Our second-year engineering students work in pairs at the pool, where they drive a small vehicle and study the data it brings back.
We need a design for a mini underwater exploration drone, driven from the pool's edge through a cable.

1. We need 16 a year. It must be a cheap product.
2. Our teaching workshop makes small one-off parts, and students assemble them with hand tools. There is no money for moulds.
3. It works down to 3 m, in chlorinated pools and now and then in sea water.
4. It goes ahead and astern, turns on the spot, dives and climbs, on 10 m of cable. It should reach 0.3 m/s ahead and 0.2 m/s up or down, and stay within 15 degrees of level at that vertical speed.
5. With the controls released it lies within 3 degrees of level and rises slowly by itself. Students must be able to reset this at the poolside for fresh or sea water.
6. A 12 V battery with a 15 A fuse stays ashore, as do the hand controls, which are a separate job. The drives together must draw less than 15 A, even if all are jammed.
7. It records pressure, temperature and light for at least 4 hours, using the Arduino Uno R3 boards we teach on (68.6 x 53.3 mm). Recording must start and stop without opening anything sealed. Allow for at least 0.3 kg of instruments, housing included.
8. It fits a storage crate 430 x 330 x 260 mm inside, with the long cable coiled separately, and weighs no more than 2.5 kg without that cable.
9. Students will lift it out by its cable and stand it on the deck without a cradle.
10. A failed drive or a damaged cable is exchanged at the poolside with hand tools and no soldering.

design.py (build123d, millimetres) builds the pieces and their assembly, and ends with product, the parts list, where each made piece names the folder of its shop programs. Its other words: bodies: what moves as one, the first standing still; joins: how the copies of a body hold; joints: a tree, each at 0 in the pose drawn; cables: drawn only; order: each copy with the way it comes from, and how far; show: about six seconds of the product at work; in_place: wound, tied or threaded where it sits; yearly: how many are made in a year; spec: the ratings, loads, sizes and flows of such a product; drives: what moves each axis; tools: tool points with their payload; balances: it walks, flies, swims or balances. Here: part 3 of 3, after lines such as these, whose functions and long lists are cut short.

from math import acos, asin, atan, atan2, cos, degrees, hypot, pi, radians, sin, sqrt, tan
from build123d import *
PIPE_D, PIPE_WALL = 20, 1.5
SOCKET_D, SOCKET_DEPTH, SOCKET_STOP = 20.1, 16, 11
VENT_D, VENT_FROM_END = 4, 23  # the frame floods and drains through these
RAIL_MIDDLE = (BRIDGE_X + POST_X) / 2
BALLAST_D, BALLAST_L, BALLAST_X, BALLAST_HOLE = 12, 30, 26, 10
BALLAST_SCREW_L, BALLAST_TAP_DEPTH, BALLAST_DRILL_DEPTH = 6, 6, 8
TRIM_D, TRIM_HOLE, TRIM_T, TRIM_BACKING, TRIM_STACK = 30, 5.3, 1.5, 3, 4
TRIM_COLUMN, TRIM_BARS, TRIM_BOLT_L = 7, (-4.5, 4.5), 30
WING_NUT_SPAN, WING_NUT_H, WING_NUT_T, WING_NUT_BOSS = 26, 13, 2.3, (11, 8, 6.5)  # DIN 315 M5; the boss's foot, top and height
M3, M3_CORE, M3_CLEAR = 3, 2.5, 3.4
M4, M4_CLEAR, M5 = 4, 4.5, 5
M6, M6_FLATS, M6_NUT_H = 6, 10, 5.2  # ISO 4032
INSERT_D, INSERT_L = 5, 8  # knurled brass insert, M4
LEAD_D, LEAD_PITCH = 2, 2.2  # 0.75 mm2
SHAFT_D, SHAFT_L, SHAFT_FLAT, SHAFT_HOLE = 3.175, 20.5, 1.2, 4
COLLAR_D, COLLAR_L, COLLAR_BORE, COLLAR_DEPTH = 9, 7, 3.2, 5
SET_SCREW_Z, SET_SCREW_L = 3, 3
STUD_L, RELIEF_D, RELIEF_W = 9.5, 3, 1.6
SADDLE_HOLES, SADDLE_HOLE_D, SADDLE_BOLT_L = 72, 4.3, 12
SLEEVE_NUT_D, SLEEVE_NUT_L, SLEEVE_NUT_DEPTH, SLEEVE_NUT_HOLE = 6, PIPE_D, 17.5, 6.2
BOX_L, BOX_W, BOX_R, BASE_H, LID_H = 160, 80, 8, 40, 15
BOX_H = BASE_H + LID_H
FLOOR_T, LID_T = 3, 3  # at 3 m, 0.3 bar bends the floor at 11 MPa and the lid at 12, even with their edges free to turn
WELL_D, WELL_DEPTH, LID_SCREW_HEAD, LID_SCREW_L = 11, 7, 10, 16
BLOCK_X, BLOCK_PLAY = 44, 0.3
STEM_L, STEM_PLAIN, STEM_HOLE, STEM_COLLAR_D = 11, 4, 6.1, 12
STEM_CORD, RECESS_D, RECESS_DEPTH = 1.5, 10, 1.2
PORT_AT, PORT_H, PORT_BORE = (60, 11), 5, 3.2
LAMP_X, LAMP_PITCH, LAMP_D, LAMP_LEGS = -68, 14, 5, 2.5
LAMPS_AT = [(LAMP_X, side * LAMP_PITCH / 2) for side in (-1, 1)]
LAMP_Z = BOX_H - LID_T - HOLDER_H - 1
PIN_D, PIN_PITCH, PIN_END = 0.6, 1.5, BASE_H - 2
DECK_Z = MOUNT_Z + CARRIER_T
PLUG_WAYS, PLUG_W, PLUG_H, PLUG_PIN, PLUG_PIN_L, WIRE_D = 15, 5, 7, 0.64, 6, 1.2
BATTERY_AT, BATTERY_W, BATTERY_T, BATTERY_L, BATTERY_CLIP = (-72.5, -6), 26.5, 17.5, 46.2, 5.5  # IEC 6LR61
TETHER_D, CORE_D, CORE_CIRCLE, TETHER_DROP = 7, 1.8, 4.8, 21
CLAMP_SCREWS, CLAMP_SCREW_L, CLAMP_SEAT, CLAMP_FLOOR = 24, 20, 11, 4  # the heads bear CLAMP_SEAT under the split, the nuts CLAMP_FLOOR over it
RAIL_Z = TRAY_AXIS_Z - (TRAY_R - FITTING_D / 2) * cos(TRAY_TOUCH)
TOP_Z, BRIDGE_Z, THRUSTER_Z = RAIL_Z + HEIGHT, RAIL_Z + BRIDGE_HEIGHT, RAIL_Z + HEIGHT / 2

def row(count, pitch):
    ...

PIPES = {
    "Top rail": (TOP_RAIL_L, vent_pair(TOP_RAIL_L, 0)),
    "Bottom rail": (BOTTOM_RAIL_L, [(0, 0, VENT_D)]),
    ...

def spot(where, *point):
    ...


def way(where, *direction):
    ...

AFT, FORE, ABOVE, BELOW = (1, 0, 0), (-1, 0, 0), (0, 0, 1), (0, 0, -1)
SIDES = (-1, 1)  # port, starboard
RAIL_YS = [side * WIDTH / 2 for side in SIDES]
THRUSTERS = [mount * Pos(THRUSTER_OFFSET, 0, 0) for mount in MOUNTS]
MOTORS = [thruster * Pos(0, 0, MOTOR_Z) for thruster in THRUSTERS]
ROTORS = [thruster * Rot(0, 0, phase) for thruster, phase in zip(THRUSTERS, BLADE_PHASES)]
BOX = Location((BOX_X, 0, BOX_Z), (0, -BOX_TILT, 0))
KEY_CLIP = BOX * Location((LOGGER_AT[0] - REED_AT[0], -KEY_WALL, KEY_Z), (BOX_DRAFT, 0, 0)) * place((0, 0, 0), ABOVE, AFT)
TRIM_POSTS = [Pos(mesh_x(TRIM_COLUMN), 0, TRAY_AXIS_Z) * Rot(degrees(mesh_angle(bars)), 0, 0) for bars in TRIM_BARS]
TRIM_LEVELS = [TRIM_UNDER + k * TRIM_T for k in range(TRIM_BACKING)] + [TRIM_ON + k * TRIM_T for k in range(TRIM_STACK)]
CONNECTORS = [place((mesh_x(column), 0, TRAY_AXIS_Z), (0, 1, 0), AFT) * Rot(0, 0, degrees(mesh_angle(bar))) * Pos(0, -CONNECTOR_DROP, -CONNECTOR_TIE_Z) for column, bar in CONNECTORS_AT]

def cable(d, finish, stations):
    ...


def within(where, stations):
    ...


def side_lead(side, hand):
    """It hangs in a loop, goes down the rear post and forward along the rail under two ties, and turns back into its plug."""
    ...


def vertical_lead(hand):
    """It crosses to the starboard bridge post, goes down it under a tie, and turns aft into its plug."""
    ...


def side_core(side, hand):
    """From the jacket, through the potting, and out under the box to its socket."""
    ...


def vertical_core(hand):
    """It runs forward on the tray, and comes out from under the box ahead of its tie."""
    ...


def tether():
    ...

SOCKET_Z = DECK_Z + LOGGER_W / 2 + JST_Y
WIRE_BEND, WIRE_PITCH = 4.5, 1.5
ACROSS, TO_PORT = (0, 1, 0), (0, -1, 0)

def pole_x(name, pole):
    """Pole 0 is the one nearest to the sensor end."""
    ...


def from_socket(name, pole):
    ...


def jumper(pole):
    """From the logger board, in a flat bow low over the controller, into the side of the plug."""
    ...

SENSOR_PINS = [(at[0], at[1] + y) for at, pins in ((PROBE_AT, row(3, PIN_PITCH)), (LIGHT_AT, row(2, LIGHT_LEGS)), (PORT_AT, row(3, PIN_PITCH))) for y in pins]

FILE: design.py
def sensor_wire(pole):
    """It makes a loop in the lid, above all the jumpers. That lets the lid rise 120, or lie open beside the box, before its plugs are drawn."""
    (x, y), start, high, turn = SENSOR_PINS[pole], pole_x("sensors", pole), BOX_H - LID_T - 5, 17
    lane, r = 19 + pole * WIRE_PITCH, WIRE_BEND + pole * WIRE_PITCH
    loop = [((start, 0, high), ACROSS), ((start, turn, high), ACROSS), ((start + r, turn + r, high), AFT), ((lane - r, turn + r, high), AFT), ((lane, turn, high), TO_PORT)]
    back = [((lane + WIRE_BEND, y, high), AFT), ((BLOCK_X + 1, y, BASE_H - 1.5), (1, 0, -0.5)), ((x - WIRE_BEND, y, PIN_END - WIRE_BEND), AFT), ((x, y, PIN_END), ABOVE)]
    straight = [((lane, y + WIRE_BEND, high), TO_PORT)] if y + WIRE_BEND < turn else []
    return within(BOX, from_socket("sensors", pole) + loop + straight + back)


def lamp_wire(pole):
    """It makes a loop over the battery, so that the lid can be swung open to reach the plugs."""
    (x, y), foot, start = LAMPS_AT[pole < 2], LAMP_Z - 4, pole_x("lamps", pole)
    x += row(2, -LAMP_LEGS)[pole % 2]
    lane, turn, high, low, beside = pole * WIRE_PITCH - 58, 22, BASE_H + 2, foot - WIRE_BEND, y + row(2, -3)[pole % 2]
    run = [((start, -6, high), ACROSS), ((start, turn, high), ACROSS), (((start + lane) / 2, turn + (start - lane) / 2, high - 3), (-1, 0, -0.3)), ((lane, turn, low + 1), (0, -1, -0.2)),
           ((lane, beside + lane - x - WIRE_BEND, low), TO_PORT), ((x + WIRE_BEND, beside, low), FORE), ((x, y, foot), ABOVE)]
    return within(BOX, from_socket("lamps", pole) + run)


def battery_wire(pole):
    """Over the battery, and down into its clip."""
    x, y, top = BATTERY_AT[0] + BATTERY_L + BATTERY_CLIP / 2 - 1.6 * pole, BATTERY_AT[1] + 4 + 2 * pole, DECK_Z + BATTERY_T
    return within(BOX, from_socket("battery", pole) + [((x, y + top - SOCKET_Z, SOCKET_Z), ACROSS), ((x, y, top), BELOW)])


# ---------------------------------------------------------------- product

def copies(name, *numbers):
    return [f"{name}-{n}" for n in numbers]


def every(name, count):
    return copies(name, *range(1, count + 1))


def put(names, heading, travel):
    return {"put": [names] if isinstance(names, str) else names, "from": list(heading), "travel": travel}


def tied(names):
    return {"put": names, "in_place": "tied"}


def made(name, material, finish, **more):
    return {name: {"folder": name.lower().replace(" ", "_"), "material": material, "finish": finish, **more}}


def bought(name, sold_as, material, finish, grams, **more):
    return {name: {"bought": sold_as, "material": material, "finish": finish, "grams": grams, **more}}


def thread(male, d, pitch, start, end):
    return {"male": male, "d": d, "pitch": pitch, "from": start, "to": end}


def cartridge_parts(n):
    case = [f"{name}-{n}" for name in ("Thruster shell", "Thruster cap", "Cap O-ring", "Lip seal", "Lead potting")]
    return case + [f"Motor {part}-{n}" for part in ("can", "end plate", "rotor", "winding")] + [f"Motor {part}-{k}" for part in ("magnet", "bush", "brush") for k in (2 * n - 1, 2 * n)]


def bottom_run(n):
    return {"group": f"run {n}", "steps": [
        {"put": [f"Bottom rail-{n}"]}, put(f"Tee-{n}", FORE, 20), put(f"Stub-{n}", FORE, 20),
        put(f"Ballast rod-{n}", FORE, 55), put(f"Ballast screw-{n}", BELOW, 15), put(f"Elbow-{n}", FORE, 25),
        put(f"Tee-{n + 2}", AFT, 20), put(f"Stub-{n + 2}", AFT, 20), put(f"Elbow-{n + 2}", AFT, 20)]}


def top_run(n):
    return {"group": f"top {n}", "steps": [{"put": [f"Top rail-{n}"]}, put(f"Float-{n}", AFT, 140), put(f"Elbow-{n + 6}", FORE, 20), put(f"Elbow-{n + 8}", AFT, 20)]}


def thruster_steps(n):
    nose, outward, inward = (way(THRUSTERS[n - 1], *d) for d in (ABOVE, AFT, FORE))
    screws, nuts = (copies(f"Saddle {name}", 2 * n - 1, 2 * n) for name in ("screw", "nut"))
    return [
        {"group": f"propeller {n}", "steps": [{"put": [f"Shaft adapter-{n}"]}, put(f"Hub insert-{n}", nose, 12), put(f"Propeller-{n}", nose, 18)]},
        {"group": f"thruster {n}", "steps": [
            {"put": cartridge_parts(n)}, put(f"Saddle sleeve-{n}", nose, 50), put(f"Propeller guard-{n}", nose, 50),
            put(f"@propeller {n}", nose, 30), put(f"Set screw-{n}", way(ROTORS[n - 1], *AFT), 35),
            put(f"Guard grille-{n}", nose, 15), put(copies("Guard screw", 2 * n - 1, 2 * n), nose, 14)]},
        put(nuts, inward, 22), put(f"@thruster {n}", outward, 40), put(f"Saddle-{n}", outward, 45), put(screws, outward, 14)]


def trim_steps(n):
    up, down = (way(TRIM_POSTS[n - 1], *d) for d in (ABOVE, BELOW))
    washers = every("Trim washer", n * len(TRIM_LEVELS))[-len(TRIM_LEVELS):]
    backing, stack = washers[TRIM_BACKING - 1::-1], washers[TRIM_BACKING:]
    return [*[put(name, down, 5) for name in backing], put(f"Trim bolt-{n}", down, 32), *[put(name, up, 28) for name in stack], put(f"Wing nut-{n}", up, 20)]


def connector_steps(n):
    return [{"group": f"connector {n}", "steps": [{"put": [f"Tether socket-{n}"]}, put(f"Motor plug-{n}", FORE, 16)]}, put(f"@connector {n}", way(CONNECTORS[n - 1], *ACROSS), 6)]


BOX_UP, BOX_DOWN = way(BOX, *ABOVE), way(BOX, *BELOW)
CONTROLLER_PARTS = ["Controller-1", "Six pin header-1", *every("Eight pin header", 2), "Ten pin header-1", "Processor-1", "USB socket-1", "Power jack-1"]
LOGGER_SOCKETS = ["Eight pole socket-1", "Sensor socket-1", "Lamp socket-1", "Battery socket-1"]
AXES = ("port propeller", "starboard propeller", "vertical propeller")
CARTRIDGE = "bilge pump motor cartridge, 500 gph size, brushed, suppressed by two chokes and 2 x 4.7 nF, 12 V, 3 A, 5500 rpm free, factory sealed with leads, stainless shaft 3.175 with flat"
BASE = "base of an IP68 enclosure 160 x 80 x 55, ABS, with four moulded-in M4 inserts"
LID = "clear lid of an IP68 enclosure 160 x 80 x 55, PC, with its solid silicone gasket, supplied drilled and counterbored"
CONNECTOR = "sealed in-line connector, 2 poles, keyed and latching, crimp contacts with single-wire seals, 10 A, IP68 to 5 m"
CONTROLLER = "Arduino Uno R3 controller board, 5 V 0.25 W"
STAINLESS_A4 = {"material": "stainless steel 316", "finish": "stainless steel"}
STEM_THREAD = thread(True, M6, 1, [0, 0, -STEM_PLAIN], [0, 0, -STEM_L])
PIPE_GREY, FITTING_GREY, BLACK, WHITE = "#9aa5ae plastic", "#444a55 plastic", "#121214 plastic", "#eeeeea plastic"


def sockets_of(n):
    """Each pipe of one side, and the fittings on that side that it is cemented into."""
    return {
        f"Stub-{n}": (f"Elbow-{n}", f"Tee-{n}"), f"Bottom rail-{n}": (f"Tee-{n}", f"Tee-{n + 2}"), f"Stub-{n + 2}": (f"Tee-{n + 2}", f"Elbow-{n + 2}"),
        f"Front post-{n}": (f"Elbow-{n}", f"Elbow-{n + 6}"), f"Rear post-{n}": (f"Tee-{n + 2}", f"Elbow-{n + 8}"),
        f"Bridge post-{n}": (f"Tee-{n}", f"Elbow-{n + 4}"), f"Top rail-{n}": (f"Elbow-{n + 6}", f"Elbow-{n + 8}"),
        "Rear tube-1": (f"Elbow-{n + 2}",), "Bridge tube-1": (f"Elbow-{n + 4}",)}


product = {
    "name": "Mini underwater exploration drone",
    "yearly": 16,
    "pieces": {
        **{name: entry for pipe_name in PIPES for name, entry in made(pipe_name, "PVC", PIPE_GREY).items()},
        **bought("Elbow", "PVC-U solvent elbow 90 degrees, 20 mm, ISO 727", "PVC", FITTING_GREY, 15),
        **bought("Tee", "PVC-U solvent equal tee, 20 mm, ISO 727", "PVC", FITTING_GREY, 22),
        **made("Ballast rod", "stainless steel 316", "stainless steel", threads=[thread(False, M3, 0.5, [BALLAST_D / 2, 0, BALLAST_HOLE], [BALLAST_D / 2 - BALLAST_TAP_DEPTH, 0, BALLAST_HOLE])]),
        "Ballast screw": {"bought": f"ISO7045 M3x{BALLAST_SCREW_L}", **STAINLESS_A4},
        "Trim bolt": {"bought": f"ISO7380 M5x{TRIM_BOLT_L}", **STAINLESS_A4},
        **bought("Trim washer", "penny washer M5, 30 x 1.5, stainless A4", "stainless steel 316", "stainless steel", 8.2),
        **bought("Wing nut", "wing nut M5, German form, span 26, stainless A4", "stainless steel 316", "stainless steel", 5, threads=[thread(False, M5, 0.8, [0, 0, 0], [0, 0, WING_NUT_BOSS[2]])]),
        **made("Float", "foam", "#f2c00e plastic"),
        **made("Tray", "PP", WHITE),
        **bought("Thruster shell", CARTRIDGE, "ABS", BLACK, 40),
        **bought("Thruster cap", CARTRIDGE, "ABS", BLACK, 30),
        **bought("Lead potting", CARTRIDGE, "epoxy", BLACK, 0.2),
        **bought("Cap O-ring", CARTRIDGE, "rubber NBR", "black rubber", 0.9),
        **bought("Lip seal", CARTRIDGE, "rubber NBR", "black rubber", 0.3),
        **bought("Motor can", CARTRIDGE, "steel", "zinc steel", 58),
        **bought("Motor magnet", CARTRIDGE, "ferrite", "dark grey", 19),
        **bought("Motor bush", CARTRIDGE, "sintered bronze", "bronze", 1.3),
        **bought("Motor end plate", CARTRIDGE, "PA6-GF30", WHITE, 6),
        **bought("Motor brush", CARTRIDGE, "carbon", "dark grey", 0.5),
        **bought("Motor rotor", CARTRIDGE, "stainless steel 316", "stainless steel", 42),
        **bought("Motor winding", CARTRIDGE, "copper", "copper", 22),

        **made("Shaft adapter", "brass C360", "brass", threads=[
            thread(True, M4, 0.7, [0, 0, COLLAR_L + RELIEF_W], [0, 0, COLLAR_L + STUD_L]), thread(False, M3, 0.5, [COLLAR_D / 2, 0, SET_SCREW_Z], [SHAFT_FLAT, 0, SET_SCREW_Z])]),
        "Set screw": {"bought": "ISO4026 M3x3", **STAINLESS_A4},
        **made("Propeller", "resin", BLACK),
        **made("Propeller guard", "ABS", BLACK),
        **made("Guard grille", "ABS", BLACK),
        "Guard screw": {"bought": "TAPPING 2.9x9.5", **STAINLESS_A4},
        **made("Saddle sleeve", "rubber EPDM", "black rubber"),
        **bought("Saddle", "two-hole pipe saddle clip for 42.4 mm, 20 x 1, ribbed, stainless A4", "stainless steel 316", "stainless steel", 24),
        "Saddle screw": {"bought": f"ISO7045 M4x{SADDLE_BOLT_L}", **STAINLESS_A4},
        **bought("Saddle nut", "sleeve nut M4 x 20, flat head 12, hexagon socket 3, stainless A4", "stainless steel 316", "stainless steel", 4.2,
                 threads=[thread(False, M4, 0.7, [0, 0, -SLEEVE_NUT_L], [0, 0, SLEEVE_NUT_DEPTH - SLEEVE_NUT_L])]),
        **bought("Box base", BASE, "ABS", "#dcdedb plastic", 114),
        **bought("Lid insert", BASE, "brass", "brass", 1, threads=[thread(False, M4, 0.7, [0, 0, 0], [0, 0, -INSERT_L])]),
        **bought("Box lid", LID, "PC", "clear", 83),
        **bought("Gasket", LID, "silicone", "white rubber", 3.5),
        **made("Box cleat", "ABS", "#dcdedb plastic"),
        **made("Key clip", "ABS", "#dcdedb plastic"),
        **bought("Key magnet", "rod magnet 6 x 20, N42, magnetised along its axis, plastic coated", "neodymium", "#8d9296 plastic", 4.2),
        "Hub insert": {"bought": "INSERT M4x8"},
        **bought("Lid screw", "enclosure cover screw M4 x 16, stainless A4, with a moulded cheese head 10 x 7, cross recess", "stainless steel 316", WHITE, 2.4,
                 threads=[thread(True, M4, 0.7, [0, 0, 0], [0, 0, -LID_SCREW_L])]),
        **made("Sensor block", "resin", BLACK),
        "Port nut": {"bought": "ISO4032 M6", "finish": "stainless steel"},
        "Stem O-ring": {"bought": f"ORING {M6}x{STEM_CORD}", "material": "rubber EPDM", "finish": "black rubber"},
        **made("Pressure port", "brass C360", "brass", threads=[STEM_THREAD]),
        **bought("Sensor potting", "epoxy potting compound, black", "epoxy", BLACK, 0.4),
        **bought("Pressure sensor", "gel-filled absolute pressure sensor 20 to 400 kPa, analogue, 5 V", "PPS", BLACK, 1),
        **bought("Light cell", "light dependent resistor, 11 mm, 10 kilohm", "ceramic", "#c9917c plastic", 0.6),
        **bought("Temperature probe", "temperature sensor 10 mV/K, 5 V, in a closed stainless screw-in housing M6 with collar", "stainless steel 316", "stainless steel", 4, threads=[STEM_THREAD]),
        **made("Lamp holder", "PETG", "clear"),
        "Status lamp": {"bought": "LED 5", "finish": "clear"},
        **made("Carrier", "PETG", "#c8cac8 plastic"),
        **{name: {"bought": "TAPPING 2.9x9.5", "finish": "stainless steel"} for name in ("Carrier screw", "Controller screw", "Logger screw")},
        **bought("Controller", CONTROLLER, "FR4", "#0d6e78 paint", 13),
        **{name: entry for pins in ("Six", "Eight", "Ten") for name, entry in bought(f"{pins} pin header", CONTROLLER, "PBT", BLACK, 0.8).items()},
        **bought("Processor", CONTROLLER, "epoxy", BLACK, 3.5),
        **bought("USB socket", CONTROLLER, "steel", "nickel", 3.5),
        **bought("Power jack", CONTROLLER, "PBT", BLACK, 1.5),
        **bought("USB elbow", "right-angle adapter, USB-B plug to USB-C socket", "PVC", BLACK, 6),
        **bought("Jumper plug", "wire plug, 1 x 15 ways, 2.54 mm, side entry, with 8 pins fitted", "PBT", BLACK, 1.6),
        **bought("Header key", "polarising key for a 2.54 mm socket strip", "PA66", WHITE, 0.01),
        **made("Logger board", "FR4", "green"),
        **bought("Eight pole socket", "JST PH connector, 8 poles, header with plug", "PA66", WHITE, 0.8),
        **bought("Sensor socket", "JST XH connector, 8 poles, header with plug", "PA66", WHITE, 1.4),
        **bought("Lamp socket", "JST PH connector, 4 poles, header with plug", "PA66", WHITE, 0.4),
        **bought("Battery socket", "JST PH connector, 2 poles, header with plug", "PA66", WHITE, 0.2),
        **bought("Battery", "alkaline block battery 6LR61, 9 V, 0.55 Ah", "steel case with cells", "dark grey paint", 46),
        **bought("Battery clip", "snap connector for a 9 V block, with two leads", "PVC", BLACK, 2.4),
        **{name: entry for tie in ("Tray", "Lead", "Post") for name, entry in bought(f"{tie} tie", "cable tie 3.6 x 140, nylon, 180 N", "pa66", WHITE, 0.6, flexible=True).items()},
        **bought("Front box tie", "releasable cable tie 3.6 x 370, nylon, 130 N", "pa66", WHITE, 1.7, flexible=True),
        **{name: entry for tie in ("Rear box", "Float", "Battery", "Connector") for name, entry in bought(f"{tie} tie", "releasable cable tie 3.6 x 140, nylon, 130 N", "pa66", WHITE, 0.7, flexible=True).items()},
        **bought("Motor plug", f"plug of a {CONNECTOR}", "PA66", "#b9bdc0 plastic", 3.5),
        **bought("Tether socket", f"socket of a {CONNECTOR}", "PA66", "#b9bdc0 plastic", 5),
        **made("Tether anchor", "ABS", FITTING_GREY),
        **made("Clamp cap", "ABS", FITTING_GREY),
        "Clamp screw": {"bought": f"ISO7045 M4x{CLAMP_SCREW_L}", **STAINLESS_A4},
        "Clamp nut": {"bought": "ISO4032 M4", **STAINLESS_A4},
        **bought("Tether boot", "flanged rubber cord guard for 7 mm cable, 11 x 69, EPDM 70 Shore A", "rubber EPDM", "#c9c9c4 rubber", 4.5),
        **made("Potting tube", "PVC", FITTING_GREY),
        **bought("Tether potting", "polyurethane cable potting compound, black", "polyurethane", BLACK, 1.1),
        **bought("Tether float", "net float 24 x 32, bore 7, closed-cell EVA, lifts 10.4 g", "EVA foam", "#e4dccb plastic", 2),
    },
    "bodies": {
        "frame": ["Bottom rail-1"],
        **{axis: [f"{name}-{n}" for name in ("Motor rotor", "Motor winding", "Shaft adapter", "Set screw", "Hub insert", "Propeller")] for n, axis in enumerate(AXES, 1)},
    },
    "joins": [
        *[[tube, fitting, "glue"] for n in (1, 2) for tube, fittings in sockets_of(n).items() for fitting in fittings],
        *[[f"Float tie-{k}", f"Top rail-{n}", "tie"] for n in (1, 2) for k in (2 * n - 1, 2 * n)],
        ["Tether anchor-1", "Rear tube-1", "glue"], ["Clamp cap-1", "Tether boot-1", "clamp"],
        *[["Tether potting-1", other, "glue"] for other in ("Potting tube-1", "Tether boot-1")],
        *[[f"Tray tie-{n}", other, "tie"] for n, tube in enumerate(copies("Stub", 1, 2) + 2 * every("Bottom rail", 2) + copies("Stub", 3, 4), 1) for other in (tube, "Tray-1")],
        *[[f"{a}-{n}", f"{b}-{n}", how] for n in (1, 2, 3) for a, b, how in (
            ("Saddle sleeve", "Thruster shell", "press"), ("Saddle", "Saddle sleeve", "clamp"), ("Hub insert", "Propeller", "glue"),
            ("Propeller guard", "Thruster shell", "glue"))],
        # Thread locker, since the propellers run both ways; the set screws take a weak grade that a key undoes
        *[[f"{name}-{n}", f"Shaft adapter-{n}", "glue"] for n in (1, 2, 3) for name in ("Hub insert", "Set screw")],
        ["Gasket-1", "Box lid-1", "press"],
        *[[name, "Box base-1", "glue"] for name in ("Key clip-1", *every("Box cleat", 2))], ["Key magnet-1", "Key clip-1", "snap"],
        *[[name, "Box lid-1", "glue"] for name in ("Sensor block-1", "Lamp holder-1")],
        *[[name, "Lamp holder-1", "glue"] for name in every("Status lamp", 2)],
        *[[name, "Sensor block-1", "glue"] for name in ("Light cell-1", "Sensor potting-1", *every("Port nut", 2))], ["Pressure sensor-1", "Pressure port-1", "glue"],
        *[[name, "Controller-1", "solder"] for name in CONTROLLER_PARTS[1:]],
        *[[name, "Logger board-1", "solder"] for name in LOGGER_SOCKETS],
        # Plugs and battery snaps are held by sprung contacts and pull off by hand
        *[[name, "Eight pin header-1", "press"] for name in ("Jumper plug-1", *every("Header key", 2))], ["Jumper plug-1", "Six pin header-1", "press"],
        ["Battery clip-1", "Battery-1", "press"], ["USB elbow-1", "USB socket-1", "press"],
        *[["Battery tie-1", other, "tie"] for other in ("Battery-1", "Carrier-1")],
        *[["Front box tie-1", other, "tie"] for other in ("Box lid-1", "Tray-1")],
        *[[f"Rear box tie-{n}", other, "tie"] for n in (1, 2) for other in (f"Box cleat-{n}", "Rear tube-1")],
        *[[f"Lead tie-{n}", f"Bottom rail-{n}", "tie"] for n in (1, 2)],
        *[[f"Post tie-{n}", tee, "tie"] for n, tee in enumerate(copies("Tee", 3, 4, 2), 1)],
        *[[f"Motor plug-{n}", f"Tether socket-{n}", "snap"] for n in (1, 2, 3)],
        *[[f"Connector tie-{n}", other, "tie"] for n in (1, 2, 3) for other in ("Tray-1", f"Tether socket-{n}")],
    ],
    "joints": [{"name": axis, "type": "hinge", "on": "frame", "moves": axis, "at": list(motor.position), "axis": list(way(motor, *ABOVE))} for axis, motor in zip(AXES, MOTORS)],
    # Direct drive. Through the tether's 0.5 ohm, motor and propeller settle at 3150 rpm, 2.2 A and 0.036 N m, for about 5 N of thrust.
    # The motor gives 0.05 N m at its rated 3 A, and stalls at 0.09 N m and 4.9 A.
    "drives": [{"joint": axis, "by": [f"Motor can-{n}", f"Motor rotor-{n}"], "rated": 0.05, "peak": 0.09, "speed": 18900, "brake": False} for n, axis in enumerate(AXES, 1)],
    # The load is the sensor box, which is drawn; anything more needs its own flotation
    "tools": [{"on": "Pressure port-1", "at": list(spot(BOX, *PORT_AT, BOX_H + PORT_H)), "payload_kg": 0.3}],
    "balances": True,  # it swims
    # 12 V, 6.6 A running and 13.8 A with all three stalled (14.4 A at 12.7 V): a battery on shore with a 15 A fuse in its lead, and the pilot's box,
    #   which is a cabinet of its own and is left out. There the supply passes a latching red stop button (20 A DC), which cuts all three drives,
    #   and then, for each motor, a 3 A blade fuse and a centre-off, spring-return reversing switch (10 A).
    #   The vertical motor's switch is fed through a speed controller (12 V, 10 A), whose knob is turned to half for a near-level dive.
    #   Its current limit is set to 4 A, and it switches the motor off after 2 s at that limit.
    #   A motor runs at 73% of its fuse. Fouled, a side motor draws 4.9 A, or 163%, and the fuse opens in about 2 s, when the winding has warmed by 11 K.
    #   Tether, 6 x 0.75 mm2 (6 A a core): cores 1 and 2 port, 3 and 4 vertical, 5 and 6 starboard motor, each pair through a tether socket and a motor plug (10 A)
    #   to a brown and a black lead. A motor comes off with its plug; the tether with its three sockets, once the clamp's cap is unscrewed.
    #   No brakes, encoders or fans. The tether is 10 m long, and is drawn only to just behind the frame
    # 9 V, 65 mA in the dark and 85 mA in full sun, for 5 to 6 hours: the block battery, by the battery socket, fuse, switching transistor and diode
    #   to the logger board's regulator. The key magnet closes a reed switch, which turns that transistor on. Without the magnet, as it is stored
    #   and delivered, the logger is off and draws nothing, so the box stays shut between dives.
    # 5 V, 85 mA: from that regulator to the controller (eight pole socket, jumper plug), the sensors (sensor socket) and the power lamp (lamp socket).
    #   Pressure goes to A0, temperature to A1 and light to A2; A3 lights the logging lamp, and the memory hangs on A4 and A5 (SDA and SCL).
    #   The light cell works into 220 ohm: 260 counts at 500 lux, 645 at 5,000 and 915 at 50,000.
    "cables": [
        *[cable(LEAD_D, finish, route) for hand, finish in ((-1, "#6b3326 plastic"), (1, BLACK)) for route in (side_lead(-1, hand), side_lead(1, hand), vertical_lead(hand))],
        *[cable(CORE_D, WHITE, route) for hand in SIDES for route in (side_core(-1, hand), side_core(1, hand), vertical_core(hand))],
        cable(TETHER_D, "#e4dccb plastic", tether()),
        *[cable(WIRE_D, f"{colour} plastic", jumper(pole)) for pole, colour in enumerate(("red", "black", "blue", "white", "blue", "red", "white", "blue"))],
        *[cable(WIRE_D, f"{colour} plastic", sensor_wire(pole)) for pole, colour in enumerate(("red", "white", "black", "red", "blue", "red", "blue", "black"))],
        *[cable(WIRE_D, f"{colour} plastic", lamp_wire(pole)) for pole, colour in enumerate(2 * ("red", "black"))],
        *[cable(WIRE_D, f"{colour} plastic", battery_wire(pole)) for pole, colour in enumerate(("red", "black"))],
    ],
    "order": [
        bottom_run(1), {"put": ["@run 1"]},
        {"group": "anchor", "steps": [{"put": ["Tether anchor-1"]}, put("Clamp nut-1", TO_PORT, 12), put("Clamp nut-2", ACROSS, 12), put("Rear tube-1", ACROSS, 90)]},
        put("@anchor", ACROSS, 20), bottom_run(2), put("@run 2", ACROSS, 20),
        {"group": "tether end", "steps": [{"put": ["Tether boot-1"]}, put("Potting tube-1", FORE, 10), {"put": ["Tether potting-1"], "in_place": "poured"}]},
        put("@tether end", BELOW, 20), put("Clamp cap-1", BELOW, 10), put(every("Clamp screw", 2), BELOW, 28), put("Tether float-1", ABOVE, 60),
        put(every("Front post", 2) + every("Bridge post", 2) + every("Rear post", 2), ABOVE, 20),
        {"group": "bridge", "steps": [{"put": ["Bridge tube-1"]}, put("Elbow-5", TO_PORT, 20), put("Elbow-6", ACROSS, 20)]}, put("@bridge", ABOVE, 20),
        put("Tray-1", BELOW, 30), tied(every("Tray tie", 8)), *thruster_steps(3), *thruster_steps(1), *thruster_steps(2),
        *connector_steps(1), *connector_steps(2), *connector_steps(3), tied(every("Connector tie", 3) + every("Lead tie", 2) + every("Post tie", 3)),
        top_run(1), put("@top 1", ABOVE, 20), top_run(2), put("@top 2", ABOVE, 20), tied(every("Float tie", 4)),
        {"group": "logger", "steps": [{"put": ["Logger board-1"]}, put(LOGGER_SOCKETS, ACROSS, 10)]},
        {"group": "battery", "steps": [{"put": ["Battery-1"]}, put("Battery clip-1", way(BOX, *AFT), 6)]},
        {"group": "electronics", "steps": [
            {"put": ["Carrier-1"]}, put("@logger", TO_PORT, 15), put(every("Logger screw", 2), TO_PORT, 12),
            put(CONTROLLER_PARTS, BOX_UP, 30), put(every("Controller screw", 3), BOX_UP, 12), put(every("Header key", 2), BOX_UP, 10), put("Jumper plug-1", BOX_UP, 10),
            put("USB elbow-1", way(BOX, *FORE), 10), put("@battery", BOX_UP, 30), tied(["Battery tie-1"])]},
        {"group": "sensor bed", "steps": [{"put": ["Sensor block-1"]}, put("Light cell-1", BOX_UP, 18), put(every("Port nut", 2), BOX_DOWN, 12)]},
        {"group": "lamps", "steps": [{"put": ["Lamp holder-1"]}, put(every("Status lamp", 2), BOX_DOWN, 10)]},
        {"group": "lid", "steps": [
            {"put": ["Box lid-1", "Gasket-1"]}, put("@sensor bed", BOX_DOWN, 18), put("@lamps", BOX_DOWN, 18), put(every("Stem O-ring", 2), BOX_UP, 5),
            put("Pressure port-1", BOX_UP, 12), put("Temperature probe-1", BOX_UP, 20), put("Pressure sensor-1", BOX_DOWN, 15), {"put": ["Sensor potting-1"], "in_place": "poured"}]},
        {"group": "box", "steps": [
            {"put": ["Box base-1", *every("Lid insert", 4)]}, put(every("Box cleat", 2), BOX_DOWN, 10), put("Key clip-1", TO_PORT, 10),
            put("@electronics", BOX_UP, 35), put(every("Carrier screw", 2), BOX_UP, 35), put("@lid", BOX_UP, 15), put(every("Lid screw", 4), BOX_UP, 25)]},
        {"put": ["@box"], "path": [list(BOX_UP * 12), list(way(BOX, *AFT) * 170)]}, tied(["Front box tie-1", *every("Rear box tie", 2)]),
        *trim_steps(1), *trim_steps(2), put("Key magnet-1", way(KEY_CLIP, *ACROSS), 8),
    ],
    "show": [
        {"move": {AXES[2]: -1080}, "seconds": 1.5, "steady": True},
        {"move": {AXES[0]: -1440, AXES[1]: -1440}, "seconds": 2, "steady": True},
        {"move": {AXES[0]: -2160, AXES[1]: -720}, "seconds": 1.2, "steady": True},
        {"move": {AXES[0]: -2880, AXES[1]: -1440, AXES[2]: 0}, "seconds": 1.5, "steady": True},
    ],
    "spec": {
        "grams": 1900,
        "volts": 12, "watts": 108,  # three motors at their rated 3 A
        "depth_m": 3,
        "flows": [{"of": "water", "bar": 0, "bore": 3, "in": [RAIL_MIDDLE, y, RAIL_Z - PIPE_D / 2 + 1], "out": [SOCKET_STOP + VENT_FROM_END, y, TOP_Z + PIPE_D / 2 - 1]} for y in RAIL_YS],
        "loads": [{"on": f"Thruster shell-{n}", "newtons": 5, "way": list(way(thruster, *BELOW))} for n, thruster in enumerate(THRUSTERS, 1)]
        + [{"on": "Tether boot-1", "newtons": 22, "way": list(AFT)}],  # lifted out by its tether
    },
}
